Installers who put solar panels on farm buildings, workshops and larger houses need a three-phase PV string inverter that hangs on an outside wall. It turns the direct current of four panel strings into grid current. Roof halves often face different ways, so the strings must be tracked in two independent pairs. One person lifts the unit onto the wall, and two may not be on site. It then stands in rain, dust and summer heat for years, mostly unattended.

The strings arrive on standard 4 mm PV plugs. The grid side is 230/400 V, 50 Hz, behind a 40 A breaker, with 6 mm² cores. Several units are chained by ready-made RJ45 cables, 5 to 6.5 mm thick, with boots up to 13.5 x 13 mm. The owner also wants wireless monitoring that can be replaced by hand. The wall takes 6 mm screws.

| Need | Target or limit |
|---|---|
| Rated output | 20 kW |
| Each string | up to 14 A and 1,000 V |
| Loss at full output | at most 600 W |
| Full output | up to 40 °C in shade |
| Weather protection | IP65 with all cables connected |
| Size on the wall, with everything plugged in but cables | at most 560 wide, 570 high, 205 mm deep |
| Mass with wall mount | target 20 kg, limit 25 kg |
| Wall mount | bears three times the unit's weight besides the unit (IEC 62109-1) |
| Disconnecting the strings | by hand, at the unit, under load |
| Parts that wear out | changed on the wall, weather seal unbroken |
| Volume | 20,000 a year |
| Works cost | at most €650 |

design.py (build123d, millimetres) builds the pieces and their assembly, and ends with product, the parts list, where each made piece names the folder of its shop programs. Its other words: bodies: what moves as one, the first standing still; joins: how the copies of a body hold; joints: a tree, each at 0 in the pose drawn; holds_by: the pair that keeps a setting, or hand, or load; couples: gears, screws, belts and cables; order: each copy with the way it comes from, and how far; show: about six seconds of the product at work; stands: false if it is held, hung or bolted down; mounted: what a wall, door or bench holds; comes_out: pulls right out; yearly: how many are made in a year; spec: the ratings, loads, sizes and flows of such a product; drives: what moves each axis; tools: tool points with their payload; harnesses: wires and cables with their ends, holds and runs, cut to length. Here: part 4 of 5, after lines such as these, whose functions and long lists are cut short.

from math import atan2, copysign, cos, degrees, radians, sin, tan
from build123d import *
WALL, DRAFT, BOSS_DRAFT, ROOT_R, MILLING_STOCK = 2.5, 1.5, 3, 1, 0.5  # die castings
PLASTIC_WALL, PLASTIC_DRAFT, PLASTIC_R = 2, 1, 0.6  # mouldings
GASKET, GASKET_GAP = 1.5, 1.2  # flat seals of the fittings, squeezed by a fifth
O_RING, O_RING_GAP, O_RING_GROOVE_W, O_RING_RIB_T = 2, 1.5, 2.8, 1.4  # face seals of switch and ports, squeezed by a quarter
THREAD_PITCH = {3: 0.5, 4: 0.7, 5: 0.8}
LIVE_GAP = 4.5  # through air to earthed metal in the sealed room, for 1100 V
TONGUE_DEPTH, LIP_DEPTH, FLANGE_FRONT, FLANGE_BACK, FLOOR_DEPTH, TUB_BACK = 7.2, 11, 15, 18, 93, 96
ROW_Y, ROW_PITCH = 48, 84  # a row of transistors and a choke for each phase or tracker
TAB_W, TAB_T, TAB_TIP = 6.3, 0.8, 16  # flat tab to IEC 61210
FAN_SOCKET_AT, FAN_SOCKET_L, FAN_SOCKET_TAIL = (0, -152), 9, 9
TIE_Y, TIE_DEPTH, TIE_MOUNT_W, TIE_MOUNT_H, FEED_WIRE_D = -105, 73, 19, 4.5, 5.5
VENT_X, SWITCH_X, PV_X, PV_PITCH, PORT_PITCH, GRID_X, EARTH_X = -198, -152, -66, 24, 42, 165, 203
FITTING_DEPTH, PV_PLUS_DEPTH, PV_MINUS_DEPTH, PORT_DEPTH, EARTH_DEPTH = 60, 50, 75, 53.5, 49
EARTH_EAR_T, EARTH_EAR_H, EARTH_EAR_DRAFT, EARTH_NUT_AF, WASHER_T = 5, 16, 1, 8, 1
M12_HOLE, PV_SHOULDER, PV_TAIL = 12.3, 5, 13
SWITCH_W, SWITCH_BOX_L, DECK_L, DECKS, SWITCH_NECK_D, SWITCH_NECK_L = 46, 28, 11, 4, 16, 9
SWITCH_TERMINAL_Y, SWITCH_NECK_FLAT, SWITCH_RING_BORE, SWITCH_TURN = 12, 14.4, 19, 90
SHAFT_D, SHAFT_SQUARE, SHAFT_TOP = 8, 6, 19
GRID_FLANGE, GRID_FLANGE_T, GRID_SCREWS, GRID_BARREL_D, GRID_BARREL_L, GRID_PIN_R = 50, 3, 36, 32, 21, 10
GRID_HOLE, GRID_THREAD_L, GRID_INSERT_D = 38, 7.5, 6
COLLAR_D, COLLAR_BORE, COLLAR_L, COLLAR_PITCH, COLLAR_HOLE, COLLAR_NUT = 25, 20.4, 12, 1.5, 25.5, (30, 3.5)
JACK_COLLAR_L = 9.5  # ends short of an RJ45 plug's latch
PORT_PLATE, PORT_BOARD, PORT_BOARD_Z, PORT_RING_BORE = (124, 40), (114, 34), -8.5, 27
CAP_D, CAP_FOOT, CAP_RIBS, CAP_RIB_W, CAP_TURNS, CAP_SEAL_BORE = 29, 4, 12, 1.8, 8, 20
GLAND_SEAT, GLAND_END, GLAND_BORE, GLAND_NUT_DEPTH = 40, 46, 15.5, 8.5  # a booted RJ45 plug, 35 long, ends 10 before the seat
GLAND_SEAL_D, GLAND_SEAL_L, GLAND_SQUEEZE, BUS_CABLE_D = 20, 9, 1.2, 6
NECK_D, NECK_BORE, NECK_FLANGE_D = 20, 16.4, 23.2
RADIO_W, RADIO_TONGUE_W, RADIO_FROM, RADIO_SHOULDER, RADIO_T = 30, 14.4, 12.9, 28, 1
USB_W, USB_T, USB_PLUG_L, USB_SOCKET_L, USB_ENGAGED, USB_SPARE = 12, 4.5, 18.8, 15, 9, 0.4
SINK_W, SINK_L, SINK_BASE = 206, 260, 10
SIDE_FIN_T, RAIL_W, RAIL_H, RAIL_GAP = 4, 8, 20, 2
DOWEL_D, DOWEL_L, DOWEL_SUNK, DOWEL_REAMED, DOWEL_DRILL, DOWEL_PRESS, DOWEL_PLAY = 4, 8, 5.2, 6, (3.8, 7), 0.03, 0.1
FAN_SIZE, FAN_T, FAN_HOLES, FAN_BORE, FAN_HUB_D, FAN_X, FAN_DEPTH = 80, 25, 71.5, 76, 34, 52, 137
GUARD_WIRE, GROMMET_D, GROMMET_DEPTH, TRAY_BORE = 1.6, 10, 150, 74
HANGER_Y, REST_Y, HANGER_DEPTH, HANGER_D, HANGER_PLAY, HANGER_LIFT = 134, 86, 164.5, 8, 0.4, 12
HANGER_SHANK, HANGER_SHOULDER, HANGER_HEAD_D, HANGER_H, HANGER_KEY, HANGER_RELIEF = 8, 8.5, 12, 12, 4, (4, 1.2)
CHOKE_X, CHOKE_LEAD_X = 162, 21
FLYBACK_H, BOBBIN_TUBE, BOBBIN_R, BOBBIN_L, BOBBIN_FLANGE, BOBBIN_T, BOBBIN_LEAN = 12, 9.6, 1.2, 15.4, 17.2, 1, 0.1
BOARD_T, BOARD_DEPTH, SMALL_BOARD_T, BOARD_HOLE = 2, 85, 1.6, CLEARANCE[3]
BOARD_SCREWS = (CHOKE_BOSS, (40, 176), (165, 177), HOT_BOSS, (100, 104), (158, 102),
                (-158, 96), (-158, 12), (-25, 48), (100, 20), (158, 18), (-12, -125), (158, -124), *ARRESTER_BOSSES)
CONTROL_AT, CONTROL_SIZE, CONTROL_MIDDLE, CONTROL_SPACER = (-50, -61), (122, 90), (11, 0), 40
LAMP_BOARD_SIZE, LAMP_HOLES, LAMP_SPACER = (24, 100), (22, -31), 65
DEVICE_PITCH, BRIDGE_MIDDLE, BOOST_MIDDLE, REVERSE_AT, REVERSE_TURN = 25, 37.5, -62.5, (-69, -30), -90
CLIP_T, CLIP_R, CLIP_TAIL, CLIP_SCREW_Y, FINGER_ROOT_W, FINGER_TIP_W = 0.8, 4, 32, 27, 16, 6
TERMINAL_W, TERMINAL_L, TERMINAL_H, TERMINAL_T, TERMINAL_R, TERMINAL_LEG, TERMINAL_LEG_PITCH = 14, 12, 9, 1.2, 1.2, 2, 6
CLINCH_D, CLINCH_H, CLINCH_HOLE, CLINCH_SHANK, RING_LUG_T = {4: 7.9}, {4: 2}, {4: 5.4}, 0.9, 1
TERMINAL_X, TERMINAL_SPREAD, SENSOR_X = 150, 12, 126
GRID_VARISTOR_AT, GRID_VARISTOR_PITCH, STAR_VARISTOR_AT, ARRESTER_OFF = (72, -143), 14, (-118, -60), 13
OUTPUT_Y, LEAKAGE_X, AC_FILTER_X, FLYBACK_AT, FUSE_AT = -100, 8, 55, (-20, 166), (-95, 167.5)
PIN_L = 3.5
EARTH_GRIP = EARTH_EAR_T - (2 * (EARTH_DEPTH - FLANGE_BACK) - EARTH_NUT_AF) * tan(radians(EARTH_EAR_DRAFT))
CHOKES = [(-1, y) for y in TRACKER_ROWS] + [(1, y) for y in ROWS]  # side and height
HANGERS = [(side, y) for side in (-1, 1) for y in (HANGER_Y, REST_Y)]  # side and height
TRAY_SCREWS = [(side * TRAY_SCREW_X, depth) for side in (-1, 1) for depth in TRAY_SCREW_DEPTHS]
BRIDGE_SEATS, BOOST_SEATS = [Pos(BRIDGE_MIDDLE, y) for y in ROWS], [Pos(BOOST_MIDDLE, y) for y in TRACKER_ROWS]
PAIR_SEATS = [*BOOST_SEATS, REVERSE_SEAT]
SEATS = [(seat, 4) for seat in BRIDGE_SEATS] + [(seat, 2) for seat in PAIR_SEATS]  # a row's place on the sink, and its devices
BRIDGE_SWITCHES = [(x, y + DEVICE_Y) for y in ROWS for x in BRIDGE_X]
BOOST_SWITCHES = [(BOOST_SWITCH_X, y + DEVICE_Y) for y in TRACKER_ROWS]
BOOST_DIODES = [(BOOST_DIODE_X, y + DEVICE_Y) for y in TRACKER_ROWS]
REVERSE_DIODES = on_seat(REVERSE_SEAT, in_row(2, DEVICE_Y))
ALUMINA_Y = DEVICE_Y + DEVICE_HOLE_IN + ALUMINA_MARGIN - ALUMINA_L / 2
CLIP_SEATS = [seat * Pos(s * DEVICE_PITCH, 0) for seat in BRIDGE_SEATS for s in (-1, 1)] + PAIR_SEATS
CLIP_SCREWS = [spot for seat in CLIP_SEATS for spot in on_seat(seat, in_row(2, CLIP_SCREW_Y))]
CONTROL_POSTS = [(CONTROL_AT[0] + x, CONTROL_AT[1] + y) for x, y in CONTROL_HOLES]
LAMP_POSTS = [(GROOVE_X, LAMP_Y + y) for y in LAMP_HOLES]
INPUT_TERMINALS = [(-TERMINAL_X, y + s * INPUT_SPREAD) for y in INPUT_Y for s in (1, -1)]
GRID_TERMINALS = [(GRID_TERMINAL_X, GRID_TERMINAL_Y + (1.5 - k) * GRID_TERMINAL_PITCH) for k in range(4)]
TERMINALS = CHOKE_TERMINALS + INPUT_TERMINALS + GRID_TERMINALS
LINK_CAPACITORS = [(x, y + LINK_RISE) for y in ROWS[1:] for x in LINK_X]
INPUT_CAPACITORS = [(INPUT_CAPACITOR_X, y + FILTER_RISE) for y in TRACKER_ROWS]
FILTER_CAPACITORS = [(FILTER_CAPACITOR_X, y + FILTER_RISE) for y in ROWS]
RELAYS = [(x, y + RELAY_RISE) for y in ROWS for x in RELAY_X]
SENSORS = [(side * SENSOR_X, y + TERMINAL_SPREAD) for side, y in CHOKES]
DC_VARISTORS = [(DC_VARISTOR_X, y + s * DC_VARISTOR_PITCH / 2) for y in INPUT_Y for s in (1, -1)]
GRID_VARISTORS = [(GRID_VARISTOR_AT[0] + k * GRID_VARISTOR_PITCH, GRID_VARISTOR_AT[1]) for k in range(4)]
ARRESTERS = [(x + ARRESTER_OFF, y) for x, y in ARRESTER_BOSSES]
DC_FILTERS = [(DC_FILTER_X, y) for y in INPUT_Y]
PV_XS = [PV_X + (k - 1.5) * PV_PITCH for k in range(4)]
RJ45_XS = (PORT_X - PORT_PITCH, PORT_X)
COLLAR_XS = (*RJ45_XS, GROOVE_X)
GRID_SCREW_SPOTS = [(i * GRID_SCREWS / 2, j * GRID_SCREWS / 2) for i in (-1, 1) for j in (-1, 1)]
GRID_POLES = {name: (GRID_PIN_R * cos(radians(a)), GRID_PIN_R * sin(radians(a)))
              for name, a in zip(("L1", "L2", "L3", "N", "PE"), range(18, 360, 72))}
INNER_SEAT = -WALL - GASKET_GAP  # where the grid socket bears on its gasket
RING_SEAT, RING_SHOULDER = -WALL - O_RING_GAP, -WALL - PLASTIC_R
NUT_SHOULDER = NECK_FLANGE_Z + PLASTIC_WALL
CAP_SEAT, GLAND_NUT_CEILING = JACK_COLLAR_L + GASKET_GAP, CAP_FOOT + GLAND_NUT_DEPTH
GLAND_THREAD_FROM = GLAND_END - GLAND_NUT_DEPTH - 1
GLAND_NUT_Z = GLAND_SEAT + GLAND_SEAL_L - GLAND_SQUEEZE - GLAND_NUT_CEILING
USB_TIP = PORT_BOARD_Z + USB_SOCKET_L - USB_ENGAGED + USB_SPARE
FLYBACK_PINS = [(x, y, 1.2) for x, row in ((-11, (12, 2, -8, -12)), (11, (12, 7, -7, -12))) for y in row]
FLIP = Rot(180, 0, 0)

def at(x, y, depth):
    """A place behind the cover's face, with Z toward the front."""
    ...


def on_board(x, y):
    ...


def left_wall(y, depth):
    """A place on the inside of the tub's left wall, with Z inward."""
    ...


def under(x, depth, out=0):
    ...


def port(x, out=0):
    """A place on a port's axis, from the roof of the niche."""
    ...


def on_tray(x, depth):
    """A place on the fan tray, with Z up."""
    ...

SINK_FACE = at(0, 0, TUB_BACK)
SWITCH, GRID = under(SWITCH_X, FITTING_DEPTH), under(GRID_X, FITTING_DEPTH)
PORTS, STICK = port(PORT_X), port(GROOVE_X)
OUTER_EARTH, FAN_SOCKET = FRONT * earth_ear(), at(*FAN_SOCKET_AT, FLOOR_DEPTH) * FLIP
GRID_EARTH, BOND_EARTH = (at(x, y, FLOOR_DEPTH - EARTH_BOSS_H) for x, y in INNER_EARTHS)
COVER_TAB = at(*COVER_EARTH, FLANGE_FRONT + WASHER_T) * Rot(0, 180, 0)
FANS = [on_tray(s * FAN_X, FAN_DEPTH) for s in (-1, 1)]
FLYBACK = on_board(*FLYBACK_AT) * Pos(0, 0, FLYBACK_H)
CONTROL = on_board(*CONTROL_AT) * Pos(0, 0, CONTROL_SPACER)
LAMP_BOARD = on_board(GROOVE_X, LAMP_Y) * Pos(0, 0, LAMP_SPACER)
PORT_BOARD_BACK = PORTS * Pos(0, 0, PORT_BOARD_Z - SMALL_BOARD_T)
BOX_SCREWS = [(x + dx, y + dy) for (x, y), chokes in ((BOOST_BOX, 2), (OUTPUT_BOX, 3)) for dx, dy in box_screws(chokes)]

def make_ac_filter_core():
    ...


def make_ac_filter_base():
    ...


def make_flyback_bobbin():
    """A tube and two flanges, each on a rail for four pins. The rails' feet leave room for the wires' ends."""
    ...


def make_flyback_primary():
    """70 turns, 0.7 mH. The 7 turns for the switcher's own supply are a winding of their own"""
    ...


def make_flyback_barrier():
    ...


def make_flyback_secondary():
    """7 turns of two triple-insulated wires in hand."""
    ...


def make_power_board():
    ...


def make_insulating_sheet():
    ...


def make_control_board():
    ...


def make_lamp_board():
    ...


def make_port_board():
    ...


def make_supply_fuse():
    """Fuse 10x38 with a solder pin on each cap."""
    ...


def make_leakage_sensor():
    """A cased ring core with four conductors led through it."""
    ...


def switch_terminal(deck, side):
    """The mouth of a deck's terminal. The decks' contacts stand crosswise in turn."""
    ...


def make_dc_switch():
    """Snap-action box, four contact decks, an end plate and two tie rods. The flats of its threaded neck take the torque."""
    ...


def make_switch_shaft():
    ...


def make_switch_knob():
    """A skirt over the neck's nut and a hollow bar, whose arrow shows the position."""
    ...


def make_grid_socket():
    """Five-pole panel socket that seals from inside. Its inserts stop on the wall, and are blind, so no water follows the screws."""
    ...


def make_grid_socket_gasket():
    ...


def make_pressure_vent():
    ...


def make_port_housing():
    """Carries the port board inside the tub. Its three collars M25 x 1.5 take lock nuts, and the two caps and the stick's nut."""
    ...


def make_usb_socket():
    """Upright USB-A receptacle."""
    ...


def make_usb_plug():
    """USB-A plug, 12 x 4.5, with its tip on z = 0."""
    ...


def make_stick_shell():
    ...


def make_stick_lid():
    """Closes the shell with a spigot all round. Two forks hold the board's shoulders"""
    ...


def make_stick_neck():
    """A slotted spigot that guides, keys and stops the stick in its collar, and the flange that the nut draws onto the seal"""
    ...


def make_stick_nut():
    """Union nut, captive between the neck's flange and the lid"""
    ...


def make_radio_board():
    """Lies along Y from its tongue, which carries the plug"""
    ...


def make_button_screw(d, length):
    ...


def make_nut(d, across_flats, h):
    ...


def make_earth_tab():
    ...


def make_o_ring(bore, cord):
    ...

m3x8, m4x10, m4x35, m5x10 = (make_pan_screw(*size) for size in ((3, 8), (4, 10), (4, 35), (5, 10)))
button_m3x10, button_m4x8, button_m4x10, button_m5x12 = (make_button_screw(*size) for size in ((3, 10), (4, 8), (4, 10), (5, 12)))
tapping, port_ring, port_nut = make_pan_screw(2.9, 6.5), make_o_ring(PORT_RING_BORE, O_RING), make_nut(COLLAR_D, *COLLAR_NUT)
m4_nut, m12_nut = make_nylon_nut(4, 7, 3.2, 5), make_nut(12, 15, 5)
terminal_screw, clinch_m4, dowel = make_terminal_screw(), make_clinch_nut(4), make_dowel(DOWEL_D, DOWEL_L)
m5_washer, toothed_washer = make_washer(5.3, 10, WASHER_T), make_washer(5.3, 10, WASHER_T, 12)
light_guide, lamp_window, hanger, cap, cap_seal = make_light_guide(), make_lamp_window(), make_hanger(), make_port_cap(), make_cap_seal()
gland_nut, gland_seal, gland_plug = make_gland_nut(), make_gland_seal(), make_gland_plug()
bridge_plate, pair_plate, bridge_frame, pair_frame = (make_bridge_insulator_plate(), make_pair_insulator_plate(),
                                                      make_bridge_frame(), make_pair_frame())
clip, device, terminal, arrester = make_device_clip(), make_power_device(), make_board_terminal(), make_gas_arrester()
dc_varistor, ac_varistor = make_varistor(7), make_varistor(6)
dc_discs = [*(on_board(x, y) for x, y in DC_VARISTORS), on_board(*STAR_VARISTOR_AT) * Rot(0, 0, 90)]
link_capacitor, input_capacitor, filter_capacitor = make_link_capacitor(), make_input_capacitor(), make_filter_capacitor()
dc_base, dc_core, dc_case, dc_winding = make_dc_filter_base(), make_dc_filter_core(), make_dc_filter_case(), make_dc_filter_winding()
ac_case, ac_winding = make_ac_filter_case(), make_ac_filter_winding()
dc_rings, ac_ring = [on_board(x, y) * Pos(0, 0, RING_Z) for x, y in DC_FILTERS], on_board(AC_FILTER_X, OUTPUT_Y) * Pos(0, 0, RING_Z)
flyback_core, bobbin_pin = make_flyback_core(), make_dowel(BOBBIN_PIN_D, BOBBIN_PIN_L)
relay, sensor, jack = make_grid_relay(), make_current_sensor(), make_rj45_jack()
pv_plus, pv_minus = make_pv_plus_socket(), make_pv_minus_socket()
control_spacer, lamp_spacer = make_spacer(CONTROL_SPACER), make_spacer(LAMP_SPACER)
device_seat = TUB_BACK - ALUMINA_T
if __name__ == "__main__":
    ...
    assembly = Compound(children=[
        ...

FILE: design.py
        *[at(x, y, FLOOR_DEPTH) * button_m4x10 for x, y in BOX_SCREWS],  # Box screw

        at(0, 0, FLOOR_DEPTH) * make_insulating_sheet(),  # Insulating sheet-1
        at(0, 0, BOARD_DEPTH) * make_power_board(),  # Power board-1
        *[on_board(x, y) * m3x8 for x, y in BOARD_SCREWS],  # Board screw
        *[SINK_FACE * seat * Pos(0, ALUMINA_Y) * bridge_plate for seat in BRIDGE_SEATS],  # Bridge insulator plate
        *[SINK_FACE * seat * Pos(0, ALUMINA_Y) * pair_plate for seat in PAIR_SEATS],  # Pair insulator plate
        *[SINK_FACE * seat * bridge_frame for seat in BRIDGE_SEATS],  # Bridge frame
        *[SINK_FACE * seat * pair_frame for seat in PAIR_SEATS],  # Pair frame
        *[at(x, y, device_seat) * device for x, y in BRIDGE_SWITCHES],  # Bridge transistor
        *[at(x, y, device_seat) * device for x, y in BOOST_SWITCHES],  # Boost transistor
        *[at(x, y, device_seat) * device for x, y in BOOST_DIODES],  # Boost diode
        *[at(x, y, device_seat) * Rot(0, 0, REVERSE_TURN) * device for x, y in REVERSE_DIODES],  # Reverse diode
        *[at(0, 0, FLOOR_DEPTH) * seat * Pos(0, CLIP_TAIL) * Rot(0, 0, -90) * clip for seat in CLIP_SEATS],  # Device clip
        *[at(x, y, FLOOR_DEPTH - CLIP_T) * button_m3x10 for x, y in CLIP_SCREWS],  # Clip screw
        *[on_board(x, y) * terminal for x, y in TERMINALS],  # Board terminal
        *[on_board(x, y) * Pos(0, 0, TERMINAL_H + RING_LUG_T) * terminal_screw for x, y in TERMINALS],  # Terminal screw
        *[on_board(x, y) * Pos(0, 0, TERMINAL_H - TERMINAL_T) * FLIP * clinch_m4 for x, y in TERMINALS],  # Terminal nut
        *[on_board(x, y) * link_capacitor for x, y in LINK_CAPACITORS],  # Link capacitor
        *[on_board(x, y) * input_capacitor for x, y in INPUT_CAPACITORS],  # Input capacitor
        *[on_board(x, y) * filter_capacitor for x, y in FILTER_CAPACITORS],  # Filter capacitor
        *[on_board(x, y) * relay for x, y in RELAYS],  # Grid relay
        *[on_board(x, y) * sensor for x, y in SENSORS],  # Current sensor
        *[place * dc_varistor for place in dc_discs],  # DC varistor
        *[on_board(x, y) * ac_varistor for x, y in GRID_VARISTORS],  # AC varistor
        *[on_board(x, y) * arrester for x, y in ARRESTERS],  # Gas arrester
        *[on_board(x, y) * dc_base for x, y in DC_FILTERS],  # DC filter base
        *[ring * dc_core for ring in dc_rings],  # DC filter core
        *[ring * half * dc_case for ring in dc_rings for half in (FLIP, Pos())],  # DC filter case
        *[ring * sector * dc_winding for ring in dc_rings for sector in PolarLocations(0, 2)],  # DC filter winding
        on_board(AC_FILTER_X, OUTPUT_Y) * make_ac_filter_base(),  # AC filter base-1
        ac_ring * make_ac_filter_core(),  # AC filter core-1
        *[ac_ring * half * ac_case for half in (FLIP, Pos())],  # AC filter case
        *[ac_ring * sector * ac_winding for sector in PolarLocations(0, 4)],  # AC filter winding
        on_board(LEAKAGE_X, OUTPUT_Y) * make_leakage_sensor(),  # Leakage sensor-1
        on_board(*FUSE_AT) * make_supply_fuse(),  # Supply fuse-1
        FLYBACK * make_flyback_bobbin(),  # Flyback bobbin-1
        *[FLYBACK * Pos(x, y, -FLYBACK_H - PIN_L) * bobbin_pin for x, y, _ in FLYBACK_PINS],  # Bobbin pin
        FLYBACK * make_flyback_primary(),  # Flyback primary-1
        FLYBACK * make_flyback_barrier(),  # Flyback barrier-1
        FLYBACK * make_flyback_secondary(),  # Flyback secondary-1
        *[FLYBACK * half * flyback_core for half in PolarLocations(0, 2)],  # Flyback core
        *[on_board(x, y) * control_spacer for x, y in CONTROL_POSTS],  # Control spacer
        CONTROL * make_control_board(),  # Control board-1
        *[on_board(x, y) * Pos(0, 0, CONTROL_SPACER + SMALL_BOARD_T) * m3x8 for x, y in CONTROL_POSTS],  # Control board screw
        *[on_board(x, y) * lamp_spacer for x, y in LAMP_POSTS],  # Lamp spacer
        LAMP_BOARD * make_lamp_board(),  # Lamp board-1
        *[on_board(x, y) * Pos(0, 0, LAMP_SPACER + SMALL_BOARD_T) * m3x8 for x, y in LAMP_POSTS],  # Lamp board screw

        SWITCH * make_dc_switch(),  # DC switch-1
        SWITCH * make_switch_shaft(),  # Switch shaft-1
        SWITCH * Pos(0, 0, -WALL - O_RING_GAP / 2) * make_o_ring(SWITCH_RING_BORE, O_RING),  # Switch seal-1
        SWITCH * make_nut(SWITCH_NECK_D, 24, 8),  # Switch nut-1
        SWITCH * make_switch_knob(),  # Switch knob-1
        SWITCH * Pos(0, 0, SHAFT_TOP + PLASTIC_WALL) * m3x8,  # Knob screw-1
        *[under(x, PV_PLUS_DEPTH) * pv_plus for x in PV_XS],  # PV plus socket
        *[under(x, PV_MINUS_DEPTH) * pv_minus for x in PV_XS],  # PV minus socket
        *[under(x, depth, -WALL) * FLIP * m12_nut for depth in (PV_PLUS_DEPTH, PV_MINUS_DEPTH) for x in PV_XS],  # PV socket nut
        under(VENT_X, FITTING_DEPTH) * make_pressure_vent(),  # Pressure vent-1
        under(VENT_X, FITTING_DEPTH, -WALL) * FLIP * make_nut(12, 17, 5),  # Vent nut-1
        GRID * make_grid_socket(),  # Grid socket-1
        GRID * Pos(0, 0, INNER_SEAT) * make_grid_socket_gasket(),  # Grid socket gasket-1
        *[GRID * Pos(x, y) * m4x10 for x, y in GRID_SCREW_SPOTS],  # Grid socket screw
        *[seat * toothed_washer for seat in (GRID_EARTH, OUTER_EARTH, BOND_EARTH, COVER_TAB * Pos(0, 0, -WASHER_T))],  # Toothed washer
        COVER_TAB * make_earth_tab(),  # Earth tab-1
        GRID_EARTH * Pos(0, 0, WASHER_T + RING_LUG_T) * m5x10,  # Earth screw-1
        BOND_EARTH * Pos(0, 0, WASHER_T + RING_LUG_T) * m5x10,  # Earth screw-2
        COVER_TAB * Pos(0, 0, TAB_T) * m5x10,  # Earth screw-3
        OUTER_EARTH * Pos(0, 0, WASHER_T) * m5_washer,  # Earth washer-1
        OUTER_EARTH * Pos(0, 0, 2 * WASHER_T) * make_button_screw(5, 14),  # Earth bolt-1
        OUTER_EARTH * Pos(0, 0, -EARTH_GRIP) * FLIP * make_nut(5, EARTH_NUT_AF, 4.7),  # Earth nut-1

        PORTS * make_port_housing(),  # Port housing-1
        *[port(x, -WALL - O_RING_GAP / 2) * port_ring for x in COLLAR_XS],  # Port seal
        *[port(x) * port_nut for x in COLLAR_XS],  # Port nut
        PORT_BOARD_BACK * make_port_board(),  # Port board-1
        *[PORT_BOARD_BACK * place * FLIP * tapping for place in GridLocations(PORT_PITCH, 0, 2, 1)],  # Port board screw
        *[port(x, PORT_BOARD_Z) * jack for x in RJ45_XS],  # RJ45 jack
        *[port(x) * cap for x in RJ45_XS],  # Port cap
        *[port(x, CAP_SEAT) * cap_seal for x in RJ45_XS],  # Cap seal
        *[port(x, GLAND_SEAT) * gland_seal for x in RJ45_XS],  # Gland seal
        *[port(x, GLAND_SEAT + GLAND_SEAL_L) * gland_plug for x in RJ45_XS],  # Gland plug
        *[port(x, GLAND_NUT_Z) * gland_nut for x in RJ45_XS],  # Gland nut
        STICK * Pos(0, 0, PORT_BOARD_Z) * make_usb_socket(),  # USB socket-1

        STICK * make_stick_shell(),  # Stick shell-1
        STICK * make_stick_lid(),  # Stick lid-1
        STICK * make_stick_neck(),  # Stick neck-1
        STICK * Pos(0, 0, COLLAR_L + GASKET_GAP / 2) * make_o_ring(NECK_D, GASKET),  # Stick seal-1
        STICK * make_stick_nut(),  # Stick nut-1
        STICK * Pos(0, -USB_T / 2 - RADIO_T, RADIO_FROM) * Rot(90, 180, 0) * make_radio_board(),  # Radio board-1
        STICK * Pos(0, 0, USB_TIP) * make_usb_plug(),  # USB plug-1
    ])


def point(place, x=0, y=0, z=0):
    return [round(v, 3) for v in (place * Pos(x, y, z)).position]


def way(place, x, y, z):
    return [round(v, 5) for v in (place * Pos(x, y, z)).position - place.position]


def copies(name, count, first=1):
    return [f"{name}-{first + k}" for k in range(count)]


def made(material, finish, *names, **more):
    return {name: {"folder": name.lower().replace(" ", "_"), "material": material, "finish": finish, **more} for name in names}


def bought(name, material, finish, grams, *threads):
    return {"bought": name, "material": material, "finish": finish, "grams": grams, **({"threads": list(threads)} if threads else {})}


def stainless(name):
    return {"bought": name, "material": "stainless steel 304", "finish": "stainless steel"}


def thread(male, d, pitch, z0, z1, x=0, y=0):
    return {"male": male, "d": d, "pitch": pitch, "from": [x, y, z0], "to": [x, y, z1]}


def put(names, side=None, travel=40, **more):
    return {"put": [names] if isinstance(names, str) else names, **({"from": side, "travel": travel} if side else {}), **more}


AHEAD, BEHIND, ABOVE, BELOW, LEFT, RIGHT = [0, -1, 0], [0, 1, 0], [0, 0, 1], [0, 0, -1], [-1, 0, 0], [1, 0, 0]
OUTSIDE, INSIDE = way(PORTS, 0, 0, 1), way(PORTS, 0, 0, -1)
LIGHT_GREY, DARK_GREY, SMOKED = "#d4d5d3 paint", "#3f3f3e plastic", "#42474c plastic"
FAN = "axial fan 80 x 80 x 25, brushless motor 12 V 4.8 W, 4500 rpm, two ball bearings, tacho, IP68"
ISOLATOR = "rotary DC switch-disconnector, 4 poles, 1100 V 50 A, snap action with detents at off and on, sealed shaft"
POWER_DEVICES = (copies("Bridge transistor", len(BRIDGE_SWITCHES)) + copies("Boost transistor", len(BOOST_SWITCHES))
                 + copies("Boost diode", len(BOOST_DIODES)) + copies("Reverse diode", len(REVERSE_DIODES)))
BOARD_PARTS = [copy for name, spots in (
    ("Link capacitor", LINK_CAPACITORS), ("Input capacitor", INPUT_CAPACITORS), ("Filter capacitor", FILTER_CAPACITORS),
    ("Grid relay", RELAYS), ("Current sensor", SENSORS), ("DC varistor", [*DC_VARISTORS, STAR_VARISTOR_AT]),
    ("AC varistor", GRID_VARISTORS), ("Gas arrester", ARRESTERS)) for copy in copies(name, len(spots))]
BOARD_PARTS += ["Leakage sensor-1", "Supply fuse-1"]
FILTER_CHOKES = {f"{side} filter {k}": (f"{side} filter base-{k}", f"{side} filter core-{k}", *copies(f"{side} filter case", 2, 2 * k - 1),
                                        copies(f"{side} filter winding", poles, poles * (k - 1) + 1))
                 for side, k, poles in (("DC", 1, 2), ("DC", 2, 2), ("AC", 1, 4))}
TALL_PARTS = copies("Link capacitor", len(LINK_CAPACITORS))
FRAME_CLIPS = [(f"Bridge frame-{k + 1}", copies("Device clip", 2, 2 * k + 1)) for k in range(len(BRIDGE_SEATS))]
FRAME_CLIPS += [(f"Pair frame-{k + 1}", copies("Device clip", 1, 2 * len(BRIDGE_SEATS) + k + 1)) for k in range(len(PAIR_SEATS))]
BOBBIN_PINS = copies("Bobbin pin", len(FLYBACK_PINS))
FLYBACK_LAYERS = ["Flyback bobbin-1", "Flyback primary-1", "Flyback barrier-1", "Flyback secondary-1"]
CHOKE_PIECES = [(box, f"Choke cradle-{n}", f"{box} choke core-{k}", f"{box} choke winding-{k}")
                for n, (box, k) in enumerate((("Boost", 1), ("Boost", 2), ("Output", 1), ("Output", 2), ("Output", 3)), 1)]
STICK_PIECES = ["Stick shell-1", "Stick lid-1", "Stick neck-1", "Stick seal-1", "Radio board-1", "USB plug-1"]


# Supplies and loads
#   Strings A and B, to 1100 V and 32 A each, 48 A shorted: PV sockets, "Strings" 4 mm2, DC switch, "DC feed" 6 mm2, power board.
#   Boost chokes, 32 A at 40 kHz, and output chokes, 29 A at 20 kHz: the power board's transistors, by the "Choke" leads of 6 mm2.
#   Grid, 3 x 400 V and 29 A: the power board's relays, "Grid" 6 mm2, grid socket. Its fuse is the installation's 40 A breaker;
#     two strings side by side need none.
#   Earth: the socket's pin has its own screw in the tub, and so has "Cover earth". Sink, boxes and shroud are screwed on in bare threads.
#   12 V 2.5 A from the flyback, fused with 1 A on the DC link: relay coils, the gate drivers' supplies and the sensors' 5 V on the power board;
#     the control board, 1.2 A, by "Control ribbon"; through its fan switch the sink's fans, 0.4 A each, by "Fan feed" and "Fans".
#     A thermistor over the sink starts them, and tachos watch them; this one, one in the room and a third over the boost chokes
#     reduce the power. The feed that leaves the sealed room is limited to 1.3 A, and shuts off at a short.
#   The gate drivers sense a short across a bridge leg, and switch off by themselves.
#   5 V from the control board: the three lamps by "Lamps"; from a converter of its own, fused with 0.75 A, the USB port by "Ports".

WIRING_STEP = "Toothed washer-1"  # the lugs go on after this copy, just before their screws
STRING_LENGTHS = ((35, 58), (44, 64), (95, 120), (100, 125))
FEED_LENGTHS = ((73, 107), 150, 110, 83)
CHOKE_LEAD_LENGTH = 44
GRID_LENGTHS = (130, 110, 84, 65, 61)
DC_POLES = (("PVA+", "red"), ("PVA-", "black"), ("PVB+", "red"), ("PVB-", "black"))
GRID_COLOURS = ("brown", "black", "grey", "blue", "green-yellow")
# Cores of the signal leads from pin 1 on: net, colour and amps
PORT_CORES = (("VBUS", "red", 0.5), ("USB_DM", "white", 0.02), ("USB_DP", "green", 0.02), ("GND", "black", 0.5),
              ("RS485_A", "yellow", 0.05), ("RS485_B", "blue", 0.05), ("RS485_COM", "brown", 0.01))
LAMP_CORES = (("+5V", "red", 0.03), ("LED_SOLAR", "green", 0.01), ("LED_COM", "blue", 0.01), ("LED_FAULT", "yellow", 0.01))
FAN_CORES = [core for k in (1, 2) for core in (("FAN_12V", "red", 0.4), ("GND", "black", 0.4), (f"TACHO{k}", "yellow", 0.01))]
RIBBON_NETS = ("+12V +12V +12V GND GND GND GND T_CHOKE BIAS "
               "U_PVA U_PVB U_DCP U_DCN U_MID U_INV1 U_INV2 U_INV3 U_L1 U_L2 U_L3 U_N I_REF "
               "I_PVA I_PVB I_L1 I_L2 I_L3 I_LEAK T_SINK GND "
               "PWM11 PWM12 PWM21 PWM22 PWM31 PWM32 GND PWM13 PWM23 PWM33 PWMA PWMB PWM14 PWM24 PWM34 GND "
               "RELAY1 RELAY2 LEAK_TEST ISO_TEST").split()


def spot(x, y, depth):
    return point(at(x, y, depth))


def lug(terminal, out):
    return {"on": f"Board terminal-{TERMINALS.index(terminal) + 1}", "by": "ring M4",
            "at": point(on_board(*terminal), z=TERMINAL_H), "out": out, "row": AHEAD, "after": WIRING_STEP}


def switch_end(deck, side):
    return {"on": "DC switch-1", "by": "ferrule", "at": point(SWITCH, *switch_terminal(deck, side)), "out": [side, 0, 0]}


def string_harness(deck):
    """Two sockets of one tracker and polarity share a pole of the switch, in a twin ferrule.

    The switch is wired on the bench, as half of its screws face the floor. Each lead ends in a crimped contact that clicks into its socket
    """
    (net, colour), first = DC_POLES[deck], 2 * (deck // 2)
    piece, depth = (("PV plus socket", PV_PLUS_DEPTH), ("PV minus socket", PV_MINUS_DEPTH))[deck % 2]
    sockets = {f"string{k + 1}": {"on": f"{piece}-{k + 1}", "by": "lead", "at": point(under(PV_XS[k], depth, -PV_TAIL)), "out": INSIDE,
                                  "after": WIRING_STEP}
               for k in (first, first + 1)}
    return {"name": f"Strings {net}", "after": "Switch seal-1", "ends": {**sockets, "switch": switch_end(deck, 1)},
            "runs": [["switch", length, end] for end, length in zip(sockets, STRING_LENGTHS[deck])],
            "wires": [[net, f"{end}.1", "switch.1", f"4 mm2 {colour} 1500 V", 16] for end in sockets]}


def feed_harness(deck):
    """The longest wire is tied to the wall; the others bow freely inside it."""
    (net, colour), terminal, length = DC_POLES[deck], INPUT_TERMINALS[deck], FEED_LENGTHS[deck]
    if deck == 0:
        holds = {"tie": {"tie": "Tie mount-1", "at": point(left_wall(TIE_Y, TIE_DEPTH), z=TIE_MOUNT_H + FEED_WIRE_D / 2), "along": ABOVE,
                         "after": WIRING_STEP}}
        way = length[0], "tie", length[1]
    else:
        holds, way = {}, (length, spot(SWITCH_X - 60 + 5 * deck, -95 - 2 * deck, (52, 74, 60)[deck - 1]))
    return {"name": f"DC feed {net}", "after": "Switch seal-1", "ends": {"switch": switch_end(deck, -1), "board": lug(terminal, LEFT)},
            "holds": holds, "runs": [["switch", *way, "board"]], "wires": [[net, "switch.1", "board.1", f"6 mm2 {colour} silicone 1500 V", 32]]}


def choke_harness(k):
    side, y = CHOKES[k]
    name, amps = ("BOOSTA", "BOOSTB", "L1", "L2", "L3")[k], 29 if side > 0 else 32
    ends, runs, wires = {}, [], []
    for tail, s, net, colour in (("start", -1, f"{name}_SW", "red"), ("finish", 1, f"{name}_CH", "black")):
        ends[tail] = {"on": CHOKE_PIECES[k][-1], "by": "lead", "out": AHEAD,
                      "at": spot(side * (CHOKE_X + CHOKE_LEAD_X), y + s * TERMINAL_SPREAD, TUB_BACK + LIVE_GAP)}
        ends[f"{tail}_lug"] = lug((side * TERMINAL_X, y + s * TERMINAL_SPREAD), [side, 0, 0])
        runs.append([tail, CHOKE_LEAD_LENGTH, f"{tail}_lug"])
        wires.append([net, f"{tail}.1", f"{tail}_lug.1", f"6 mm2 {colour} silicone 1500 V", amps])
    return {"name": f"Choke {k + 1}", "after": WIRING_STEP, "ends": ends, "runs": runs, "wires": wires}


def earth_lug(washer, seat, out):
    return {"on": washer, "by": "ring M5", "at": point(seat, z=WASHER_T), "out": out, "row": AHEAD, "after": WIRING_STEP}

def cover_harness():
    """Thick enough to trip the 40 A breaker, and long enough to hold the cover off and pull the sleeve from its tab."""
    return {"name": "Cover earth", "after": WIRING_STEP,
            "ends": {"tub": earth_lug("Toothed washer-3", BOND_EARTH, ABOVE),
                     "cover": {"on": "Earth tab-1", "by": f"spade {TAB_W}", "at": point(COVER_TAB, 0, TAB_TIP, TAB_T / 2), "out": ABOVE}},
            "runs": [["tub", 175, spot(197, -2, 48), "cover"]], "wires": [["PE", "tub.1", "cover.1", "6 mm2 green-yellow silicone", 0]]}


def grid_harness():
    earth = earth_lug("Toothed washer-1", GRID_EARTH, BELOW)
    lugs = dict(zip(GRID_POLES, [*(lug(terminal, RIGHT) for terminal in GRID_TERMINALS), earth]))
    return {"name": "Grid", "after": "Grid socket gasket-1",
            "ends": {**{f"{pole}_lug": end for pole, end in lugs.items()},
                     **{pole: {"on": "Grid socket-1", "by": "ferrule", "at": point(GRID, x, y, -GRID_BARREL_L), "out": INSIDE}
                        for pole, (x, y) in GRID_POLES.items()}},
            "runs": [[f"{pole}_lug", length, pole] for pole, length in zip(GRID_POLES, GRID_LENGTHS)],
            "wires": [[pole, f"{pole}_lug.1", f"{pole}.1", f"6 mm2 {colour} silicone", 0 if pole == "PE" else 29]
                      for pole, colour in zip(GRID_POLES, GRID_COLOURS)]}


def straight_through(first, second, cores):
    return [[net, f"{first}.{pin}", f"{second}.{pin}", f"AWG26 {colour}", amps] for pin, (net, colour, amps) in enumerate(cores, 1)]


def header(board, ref, **more):
    return {"board": f"{board} board-1", "ref": ref, **more}


SIGNAL_HARNESSES = [
    {"name": "Control ribbon", "after": WIRING_STEP,
     "ends": {"power": header("Power", "J1", exit=BELOW), "control": header("Control", "J1", exit=BELOW, after="Control board screw-1")},
     "runs": [["power", 75, spot(CONTROL_AT[0], -126, 50), "control"]],
     "cables": [{"kind": f"ribbon {len(RIBBON_NETS)}-way", "from": "power", "to": "control", "amps": 0.5}]},
    {"name": "Ports", "after": "Control board screw-1",
     "ends": {"control": header("Control", "J3"), "ports": header("Port", "J4")},
     "runs": [{"via": ["control", 135, spot(12, -80, 17), spot(36, -120, 34), "ports"], "cover": "twisted"}],
     "wires": straight_through("control", "ports", PORT_CORES)},
    {"name": "Lamps", "after": "Control board screw-1",
     "ends": {"control": header("Control", "J4"), "lamps": header("Lamp", "J1")},
     "runs": [{"via": ["control", 140, spot(10, -46, 18), spot(72, -76, 42), "lamps"], "cover": "sleeve"}],
     "wires": straight_through("control", "lamps", LAMP_CORES)},
    {"name": "Fan feed", "after": "Control board screw-1",
     "ends": {"control": header("Control", "J2"),
              "socket": {"on": "Fan socket-1", "by": "lead", "at": point(FAN_SOCKET, z=-FAN_SOCKET_TAIL), "out": AHEAD}},
     "runs": [{"via": ["socket", 125, spot(-2, -136, 44), spot(-6, -100, 18), "control"], "cover": "sleeve"}],
     "wires": straight_through("control", "socket", FAN_CORES)},
    # Both fans end in one plug outside, so that tray and fans are changed as one, on the wall, while the sealed room stays shut.
    {"name": "Fans", "after": "Fan nut-1",
     "ends": {"plug": {"on": "Fan socket-1", "by": "M8 6", "at": point(FAN_SOCKET, z=FAN_SOCKET_L), "out": BEHIND, "row": RIGHT,
                       "fitted_in_place": True, "after": "Tray screw-1"},
              **{f"fan{k}": {"on": f"Fan frame-{k}", "by": "lead", "at": point(fan, s * FAN_SIZE / 2, 0, FAN_T - 2), "out": [s, 0, 0]}
                 for k, fan, s in zip((1, 2), FANS, (1, -1))}},
     "holds": {"fork": {"at": point(on_tray(0, GROMMET_DEPTH), z=6), "along": BELOW}},
     "runs": [["fan1", 27, "fork"], ["fan2", 27, "fork"],
              {"via": ["fork", 52, point(on_tray(0, GROMMET_DEPTH), z=-8), "plug"], "cover": "shrink"}],  # adhesive-lined, against water
     "wires": [[net, f"plug.{k + 1}", f"fan{k // 3 + 1}.{k % 3 + 1}", f"AWG26 {colour}", amps] for k, (net, colour, amps) in enumerate(FAN_CORES)]},
]

product = {
    "name": "Three-phase PV string inverter, 20 kW",
    "yearly": 20000,
    "pieces": {
        **made("aluminium A380", LIGHT_GREY, "Cover", "Tub"),
        **made("aluminium A380", "dark grey paint", "Boost choke box", "Output choke box"),
        **made("aluminium 6063-T6", "aluminium", "Heat sink", threads=[
            {"male": False, "d": 5, "pitch": THREAD_PITCH[5], "from": [side * SINK_W / 2, y - ROW_Y, TUB_BACK - HANGER_DEPTH],
             "to": [side * (SINK_W / 2 - RAIL_W), y - ROW_Y, TUB_BACK - HANGER_DEPTH]} for side, y in HANGERS]),
        **made("aluminium 5052-H32", "aluminium", "Fan shroud", "Fan tray"),
        **made("stainless spring steel 301", "stainless steel", "Device clip"),
        **made("stainless steel 304", "stainless steel", "Wall bracket"),
        **made("stainless steel 304", "stainless steel", "Hanger", threads=[thread(True, 5, THREAD_PITCH[5], -HANGER_RELIEF[1], -HANGER_SHANK)]),
        **made("foam", "black foam", "Cover seal"),  # closed-cell EPDM foam
        **made("rubber EPDM", "black rubber", "Sink gasket", "Boost box gasket", "Output box gasket", "Grid socket gasket", "Cap seal"),
        **made("PC", SMOKED, "Insert", "Lamp window"),
        **made("PC", "clear", "Light guide"),
        **made("PC", DARK_GREY, "Stick shell", "Stick lid", "Stick neck"),
        **made("PA6", DARK_GREY, "Stick nut", threads=[thread(False, COLLAR_D, COLLAR_PITCH, CAP_FOOT, NUT_SHOULDER - PLASTIC_R)]),
        **made("PA6-GF30", "black plastic", "Switch knob"),
        **made("PA6 V0", "black plastic", "Port housing",
               threads=[thread(True, COLLAR_D, COLLAR_PITCH, end, -COLLAR_PITCH, k * PORT_PITCH)
                        for k, end in enumerate((JACK_COLLAR_L, JACK_COLLAR_L, COLLAR_L), -1)]),
        **made("PA6", "black plastic", "Port cap", threads=[thread(False, COLLAR_D, COLLAR_PITCH, CAP_FOOT, CAP_SEAT - PLASTIC_R),
                                                            thread(True, COLLAR_D, COLLAR_PITCH, GLAND_END, GLAND_THREAD_FROM)]),
        **made("PA6", "black plastic", "Gland nut", threads=[thread(False, COLLAR_D, COLLAR_PITCH, CAP_FOOT, GLAND_NUT_CEILING - PLASTIC_R)]),
        # Powders of permeability 60: iron-silicon-aluminium for the boost's 40 kHz, iron-silicon for the output
        **made("powder core iron", "dark grey plastic", "Boost choke core", "Output choke core"),
        **made("nanocrystalline iron ribbon", "steel", "DC filter core", "AC filter core"),
        **made("ceramic ferrite MnZn", "dark grey plastic", "Flyback core"),
        **made("copper winding", "copper", "Boost choke winding", "Output choke winding", "DC filter winding", "AC filter winding",
               "Flyback primary", "Flyback secondary"),
        **made("insulation winding", "#d8b020 plastic", "Flyback barrier"),
        **made("PBT-GF30 V0", "black plastic", "DC filter base", "AC filter base", "Flyback bobbin", "Choke cradle", "Bridge frame", "Pair frame"),
        **made("PA6 V0", "#b0301e plastic", "DC filter case", "AC filter case"),
        **made("silicone", "grey rubber", "Boost potting", "Output potting"),  # filled to conduct heat
        **made("ceramic Al2O3", "white plastic", "Bridge insulator plate", "Pair insulator plate"),
        **made("polyester film", "white plastic", "Insulating sheet"),
        **made("brass C260", "tin", "Board terminal"),
        **made("FR4", "green plastic", "Power board", "Control board", "Lamp board", "Port board", "Radio board"),

        "Fan frame": bought(FAN, "PBT-GF30 V0", "black plastic", 70),
        "Fan rotor": bought(FAN, "PBT-GF30 V0", "black plastic", 35),
        "Fan guard": bought("wire finger guard for an 80 mm fan", "stainless steel 304", "stainless steel", 18),
        "Grommet": bought("push-in grommet, hole 10, bore 6", "rubber EPDM", "black rubber", 0.6),
        "Tie mount": bought("self-adhesive cable tie mount 19 x 19", "PA6", "white plastic", 1),
        "Fan socket": bought("M8 panel socket, six poles, with seal and potted leads, IP67", "brass C360", "nickel", 12,
                             thread(True, 12, 1, FAN_SOCKET_L, 0)),
        "Fan socket nut": bought("lock nut M12 x 1, 15 across flats", "brass C360", "nickel", 2, thread(False, 12, 1, 0, 3)),
        "Earth tab": bought("flat tab 6.3 x 0.8 for a screw M5", "brass C260", "tin", 0.9),
        "Supply fuse": bought("fuse 10x38, 1 A, 1100 V DC, with solder pins", "ceramic Al2O3", "white plastic", 9),
        "DC switch": bought(ISOLATOR, "PA6-GF30 V0", "grey plastic", 190, thread(True, SWITCH_NECK_D, 1.5, SWITCH_NECK_L, RING_SHOULDER)),
        "Switch shaft": bought(ISOLATOR, "stainless steel 304", "stainless steel", 8, thread(False, 3, 0.5, SHAFT_TOP, SHAFT_TOP - 8)),
        "PV plus socket": bought("PV male panel connector M12 with seal, 1100 V 39 A", "PC V0", "black plastic", 9, thread(True, 12, 1.5, 0, -11)),
        "PV minus socket": bought("PV female panel connector M12 with seal, 1100 V 39 A", "PC V0", "black plastic", 9, thread(True, 12, 1.5, 0, -11)),
        "Grid socket": bought("five-pole panel connector 400 V 40 A, screw terminals, brass inserts M4, IP67", "PA6-GF30 V0", "black plastic", 60,
                              *[thread(False, 4, THREAD_PITCH[4], -WALL, INNER_SEAT - GRID_THREAD_L, *spot) for spot in GRID_SCREW_SPOTS]),
        "Pressure vent": bought("membrane vent plug M12 x 1.5 with seal", "PA6", "black plastic", 2.5, thread(True, 12, 1.5, 0, -10)),
        "RJ45 jack": bought("RJ45 jack, upright, for boards", "PBT-GF30 V0", "black plastic", 3),
        "Gland seal": bought("slit sealing insert for a cable gland M25, one cable of 5 to 6.5", "rubber EPDM", "black rubber", 3),
        "Gland plug": bought("blanking plug 6 for cable glands", "PA6", "black plastic", 0.4),
        "USB socket": bought("USB-A socket, upright, for boards", "brass C260", "nickel", 2),
        "USB plug": bought("USB-A plug for boards", "brass C260", "nickel", 2),
        # The loss is a leg's mean: its outer two take about 25 W each, its inner two 9
        "Bridge transistor": bought("IGBT with diode, TO-247, 1200 V 75 A, loss 17 W", "epoxy moulding compound", "black plastic", 6),
        # The boost's losses are those of its worst point, 32 A from 312 V to 660 V.
        "Boost transistor": bought("SiC MOSFET, TO-247, 1200 V 60 A, loss 50 W", "epoxy moulding compound", "black plastic", 6),
        "Boost diode": bought("SiC twin diode, TO-247, 1200 V 40 A, loss 26 W", "epoxy moulding compound", "black plastic", 6),
        "Reverse diode": bought("rectifier diode, TO-247, 1600 V 60 A", "epoxy moulding compound", "black plastic", 6),
        "Link capacitor": bought("film capacitor for DC links 110 uF 600 V 5%, ripple 20 A, four pins", "PBT-GF30 V0", "#3a8fc0 plastic", 140),
        "Input capacitor": bought("film capacitor 5 uF 1300 V, pitch 27.5", "PP V0", "#3a8fc0 plastic", 25),
        "Filter capacitor": bought("film capacitor for AC filters 15 uF 300 V, ripple 12 A, pitch 37.5", "PP V0", "#3a8fc0 plastic", 44),
        "Grid relay": bought("solar relay 50 A, gap 1.8, coil 12 V", "PBT-GF30 V0", "white plastic", 25),
        "Current sensor": bought("Hall current sensor 50 A for boards, range 125 A, reference pin", "PBT-GF30 V0", "#24449a plastic", 9),
        # Two of the DC discs lie in series on every way, from pole to pole and from pole to earth.
        "DC varistor": bought("varistor disc 20 mm with thermal disconnector, 585 V DC", "ceramic ZnO varistor", "#2a62b8 plastic", 8),
        "AC varistor": bought("varistor disc 20 mm with thermal disconnector, 385 V AC", "ceramic ZnO varistor", "#2a62b8 plastic", 7),
        "Gas arrester": bought("gas discharge tube 8 x 6, spark-over 1600 V, 5 kA", "ceramic Al2O3", "white plastic", 1.5),
        "Leakage sensor": bought("residual current sensor, type B, 4 x 40 A", "PBT-GF30 V0", "#24449a plastic", 45),
        "Bobbin pin": bought("tinned terminal pin 1 x 8, knurled", "phosphor bronze", "tin", 0.05),
        **{name: bought(f"hexagon spacer M3 x {length}, male and female", "brass C360", "nickel", length / 5,
                        thread(True, 3, 0.5, 0, -6), thread(False, 3, 0.5, length, length - 9))
           for name, length in (("Control spacer", CONTROL_SPACER), ("Lamp spacer", LAMP_SPACER))},

        **{name: bought(f"lock nut M12 x 1.5, {flats} across flats", "PA6-GF30 V0", "black plastic", 0.7, thread(False, 12, 1.5, 0, 5))
           for name, flats in (("PV socket nut", 15), ("Vent nut", 17))},
        **dict.fromkeys(("Cover screw", "Locking screw"), stainless("ISO7380 M5x12")),
        **dict.fromkeys(("Board screw", "Control board screw", "Lamp board screw"), stainless("ISO7045 M3x8")),
        "Knob screw": stainless("ISO7045 M3x8 with locking patch"),
        **dict.fromkeys(("Cover washer", "Earth washer"), stainless("ISO7089 M5")),
        "Sink screw": stainless("ISO7380 M4x8"),
        **dict.fromkeys(("Shroud screw", "Tray screw"), stainless("ISO7380 M4x8 with locking patch")),
        "Fan nut": stainless("ISO10511 M4"),
        "Tray nut": stainless("CLINCH M4"),
        "Box screw": stainless("ISO7380 M4x10"),
        "Clip screw": stainless("ISO7380 M3x10"),
        "Terminal screw": bought("pan head screw M4 x 8 with captive conical washer, DIN 6900-5", "bolt steel 23MnB4", "zinc steel", 2.3,
                                 thread(True, 4, THREAD_PITCH[4], 0, WASHER_T - 8)),
        "Terminal nut": {"bought": "CLINCH M4"},
        "Sink dowel": stainless(f"ISO2338 {DOWEL_D}x{DOWEL_L}"),
        "Grid socket screw": stainless("ISO7045 M4x10"),
        "Fan screw": stainless("ISO7045 M4x35"),
        "Earth screw": stainless("ISO7045 M5x10"),
        "Earth bolt": stainless("ISO7380 M5x14"),  # with length to spare for the installer's lug
        "Earth nut": stainless("ISO4032 M5"),
        "Toothed washer": bought("toothed lock washer M5", "stainless steel 304", "stainless steel", 0.4),
        "Switch nut": stainless("ISO4035 M16x1.5"),
        **{name: {"bought": f"ORING {bore}x{cord}", "material": "rubber EPDM"} for name, bore, cord in (
            ("Switch seal", SWITCH_RING_BORE, O_RING), ("Port seal", PORT_RING_BORE, O_RING), ("Stick seal", NECK_D, GASKET))},
        "Port nut": bought("lock nut M25 x 1.5, 30 across flats", "brass C360", "nickel", 9, thread(False, COLLAR_D, COLLAR_PITCH, 0, COLLAR_NUT[1])),
        "Port board screw": {"bought": "TAPPING 2.9x6.5"},
    },
    "bodies": {
        "housing": ["Tub-1"],
        "switch knob": ["Switch shaft-1", "Switch knob-1", "Knob screw-1"],
        "left rotor": ["Fan rotor-1"],
        "right rotor": ["Fan rotor-2"],
        "stick": STICK_PIECES,
        "stick nut": ["Stick nut-1"],
        **{f"{side} cap": [f"{name}-{k}" for name in ("Port cap", "Cap seal", "Gland seal", "Gland plug", "Gland nut")]
           for k, side in enumerate(("left", "right"), 1)},
    },
    "joins": [
        *[[copy, "Cover-1", "glue"] for copy in ("Insert-1", "Cover seal-1", *copies("Light guide", 3))],
        ["Insulating sheet-1", "Tub-1", "glue"], ["Tie mount-1", "Tub-1", "glue"],  # self-adhesive
        *[[f"Lamp window-{k}", f"Light guide-{k}", "glue"] for k in (1, 2)],
        # On windings and tape, glue is the varnish; on the potting, its own grip
        *[[winding, core, "glue"] for *_, core, winding in CHOKE_PIECES],
        *[[f"{box} potting-1", f"{box} choke box-1", "glue"] for box in ("Boost", "Output")],
        *[[f"{box} potting-1", winding, "glue"] for box, *_, winding in CHOKE_PIECES],
        *[[copy, "Power board-1", "solder"] for copy in POWER_DEVICES + BOARD_PARTS + copies("Board terminal", len(TERMINALS))],
        *[[lower, copy, "glue"] for base, core, lower, upper, windings in FILTER_CHOKES.values() for copy in (base, core, upper, *windings)],
        *[[copy, "Power board-1", "solder"] for *_, windings in FILTER_CHOKES.values() for copy in windings],
        *[[pin, other, join] for pin in BOBBIN_PINS for other, join in (("Flyback bobbin-1", "press"), ("Power board-1", "solder"))],
        *[[pin, f"Flyback {coil}-1", "solder"] for coil, pins in (("primary", BOBBIN_PINS[:4]), ("secondary", BOBBIN_PINS[4:])) for pin in pins],
        *[[*pair, "glue"] for pair in (*zip(FLYBACK_LAYERS, FLYBACK_LAYERS[1:]), copies("Flyback core", 2), ("Flyback core-2", "Flyback bobbin-1"))],
        *[[f"Terminal nut-{k + 1}", f"Board terminal-{k + 1}", "press"] for k in range(len(TERMINALS))],  # clinched
        *[[copy, "Power board-1", "glue"] for copy in TALL_PARTS],  # too heavy for their leads alone
        *[[copy, "Fan shroud-1", "press"] for copy in copies("Tray nut", len(TRAY_SCREWS))],  # clinched
        *[[copy, "Heat sink-1", "press"] for copy in copies("Sink dowel", 2)],
        *[[copy, "Port board-1", "solder"] for copy in ("RJ45 jack-1", "RJ45 jack-2", "USB socket-1")],
        ["USB plug-1", "Radio board-1", "solder"],
        ["Stick neck-1", "Stick lid-1", "weld"], ["Stick lid-1", "Stick shell-1", "weld"],  # ultrasonic
        *[[f"Cap seal-{k}", f"Port cap-{k}", "glue"] for k in (1, 2)],
        *[[f"Gland plug-{k}", f"Gland seal-{k}", "press"] for k in (1, 2)],
    ],
    "joints": [
        {"name": "dc switch", "type": "hinge", "on": "housing", "moves": "switch knob", "at": point(SWITCH), "axis": INSIDE,
         "range": [0, SWITCH_TURN], "holds_by": ["DC switch-1", "Switch shaft-1"]},
        *[{"name": f"{side} fan", "type": "hinge", "on": "housing", "moves": f"{side} rotor", "at": point(fan, z=FAN_T / 2), "axis": BELOW}
          for side, fan in zip(("left", "right"), FANS)],
        {"name": "stick", "type": "slide", "on": "housing", "moves": "stick", "at": point(STICK, z=COLLAR_L), "axis": OUTSIDE,
         "range": [0, CAP_TURNS * COLLAR_PITCH], "comes_out": True},
        {"name": "stick nut", "type": "hinge", "on": "stick", "moves": "stick nut", "at": point(STICK, z=NUT_SHOULDER + 1), "axis": OUTSIDE,
         "range": [0, CAP_TURNS * 360]},
        *[{"name": f"{side} cap", "type": "screw", "on": "housing", "moves": f"{side} cap", "at": point(port(x, COLLAR_L)),
           "axis": OUTSIDE, "pitch": COLLAR_PITCH, "range": [0, CAP_TURNS * 360], "comes_out": True} for side, x in zip(("left", "right"), RJ45_XS)],
    ],
    # The captive nut draws the stick into its port, and backs it out by the thread's 8; a hand moves it the last 4
    "couples": [{"follows": "stick", "drive": "stick nut", "ratio": COLLAR_PITCH / 360, "between": ["Port housing-1", "Stick nut-1"]}],
    "drives": [
        *[{"joint": f"{side} fan", "by": [f"Fan frame-{k}", f"Fan rotor-{k}"], "rated": 0.006, "peak": 0.012, "speed": 27000, "brake": False}
          for k, side in enumerate(("left", "right"), 1)],
    ],
    "tools": [],  # it carries no work and no tool
    "harnesses": [*map(string_harness, range(DECKS)), *map(feed_harness, range(DECKS)), *map(choke_harness, range(len(CHOKES))),
                  grid_harness(), cover_harness(), *SIGNAL_HARNESSES],
    "order": [
        *[{"group": f"choke {k}", "steps": [put(core), put(winding, in_place="wound")]} for k, (*_, core, winding) in enumerate(CHOKE_PIECES, 1)],
        *[{"group": f"{box} chokes", "steps": [
            put(f"{box} choke box-1"), put([f"Choke cradle-{k}" for k in chokes], AHEAD, 80),
            *[put(f"@choke {k}", AHEAD, 80) for k in chokes], put(f"{box} potting-1", in_place="poured")]}
          for box, chokes in (("Boost", (1, 2)), ("Output", (3, 4, 5)))],
        {"group": "sink", "steps": [put("Heat sink-1"), put(copies("Sink dowel", 2), AHEAD),
                                    put(copies("Hanger", 2), LEFT), put(copies("Hanger", 2, 3), RIGHT)]},
        *[{"group": f"terminal {k + 1}", "steps": [put(f"Board terminal-{k + 1}"), put(f"Terminal nut-{k + 1}", BEHIND)]}
          for k in range(len(TERMINALS))],
        *[{"group": name, "steps": [put(lower), put(core, AHEAD), put(upper, AHEAD), put(windings, in_place="wound"), put(base, BEHIND)]}
          for name, (base, core, lower, upper, windings) in FILTER_CHOKES.items()],
        {"group": "flyback", "steps": [
            put("Flyback bobbin-1"), put(BOBBIN_PINS, BEHIND), *[put(layer, in_place="wound") for layer in FLYBACK_LAYERS[1:]],
            put("Flyback core-2", LEFT), put("Flyback core-1", RIGHT)]},
        *[{"group": f"row {k + 1}", "steps": [put(frame), put(clips, AHEAD)]} for k, (frame, clips) in enumerate(FRAME_CLIPS)],
        # The stage is soldered by machine, in a pallet that holds the cases at their seats' height, then washed, lacquered and tested whole.
        # The tall link capacitors follow the devices, so that the nozzle has room. The plates go on last, and cling by their paste.
        {"group": "power stage", "steps": [
            put("Power board-1"), *[put(f"@terminal {k + 1}", AHEAD) for k in range(len(TERMINALS))],
            put([copy for copy in BOARD_PARTS if copy not in TALL_PARTS], AHEAD),
            *[put(f"@{name}", AHEAD) for name in (*FILTER_CHOKES, "flyback")],
            *[put(f"@row {k + 1}", BEHIND) for k in range(len(SEATS))], put(POWER_DEVICES, BEHIND), put(TALL_PARTS, AHEAD),
            put(copies("Bridge insulator plate", len(BRIDGE_SEATS)) + copies("Pair insulator plate", len(PAIR_SEATS)), BEHIND)]},
        {"group": "jacks", "steps": [put("Port board-1"), put(["RJ45 jack-1", "RJ45 jack-2", "USB socket-1"], OUTSIDE)]},
        {"group": "ports", "steps": [put("Port housing-1"), put("@jacks", INSIDE), put(copies("Port board screw", 2), INSIDE),
                                     put(copies("Port seal", len(COLLAR_XS)), OUTSIDE)]},
        {"group": "switch", "steps": [put(["DC switch-1", "Switch shaft-1"]), put("Switch seal-1", OUTSIDE)]},
        {"group": "grid", "steps": [put("Grid socket-1"), put("Grid socket gasket-1", OUTSIDE)]},
        {"group": "cover", "steps": [put("Cover-1"), put(copies("Light guide", 3), BEHIND), put(["Insert-1", *copies("Lamp window", 2)], AHEAD),
                                     *[put(copy, BEHIND) for copy in ("Cover seal-1", "Toothed washer-4", "Earth tab-1", "Earth screw-3")]]},
        {"group": "shroud", "steps": [put("Fan shroud-1"), put(copies("Tray nut", len(TRAY_SCREWS)), ABOVE)]},
        {"group": "fans", "steps": [
            put("Fan tray-1"), put("Grommet-1", BELOW), *[put([f"Fan frame-{k}", f"Fan rotor-{k}"], ABOVE) for k in (1, 2)],
            put(copies("Fan guard", 2), BELOW), put(copies("Fan screw", 8), BELOW, 50), put(copies("Fan nut", 8), ABOVE)]},
        {"group": "radio", "steps": [put("Radio board-1"), put("USB plug-1", AHEAD)]},
        {"group": "stick head", "steps": [put("Stick neck-1"), put("Stick seal-1", INSIDE), put("Stick nut-1", OUTSIDE), put("Stick lid-1", OUTSIDE)]},
        {"group": "stick", "steps": [put("Stick shell-1"), put("@radio", INSIDE, 90), put("@stick head", INSIDE)]},
        *[{"group": f"cap {k}", "steps": [put(f"Port cap-{k}"), put(f"Cap seal-{k}", INSIDE),
                                          *[put(f"Gland {piece}-{k}", OUTSIDE) for piece in ("seal", "plug", "nut")]]} for k in (1, 2)],

        put("Tub-1"),
        put(["Sink gasket-1", "Boost box gasket-1", "Output box gasket-1"], BEHIND),
        put("Toothed washer-2", RIGHT), put("Earth washer-1", RIGHT), put("Earth bolt-1", RIGHT), put("Earth nut-1", LEFT, 20),
        put("Fan socket-1", AHEAD, 100), put("Fan socket nut-1", BEHIND), put("Tie mount-1", RIGHT),
        put(["Pressure vent-1", *copies("PV plus socket", 4), *copies("PV minus socket", 4)], OUTSIDE),
        put(["Vent nut-1", *copies("PV socket nut", 8)], INSIDE, 20),
        put("@grid", INSIDE, 30), put(copies("Grid socket screw", 4), OUTSIDE),
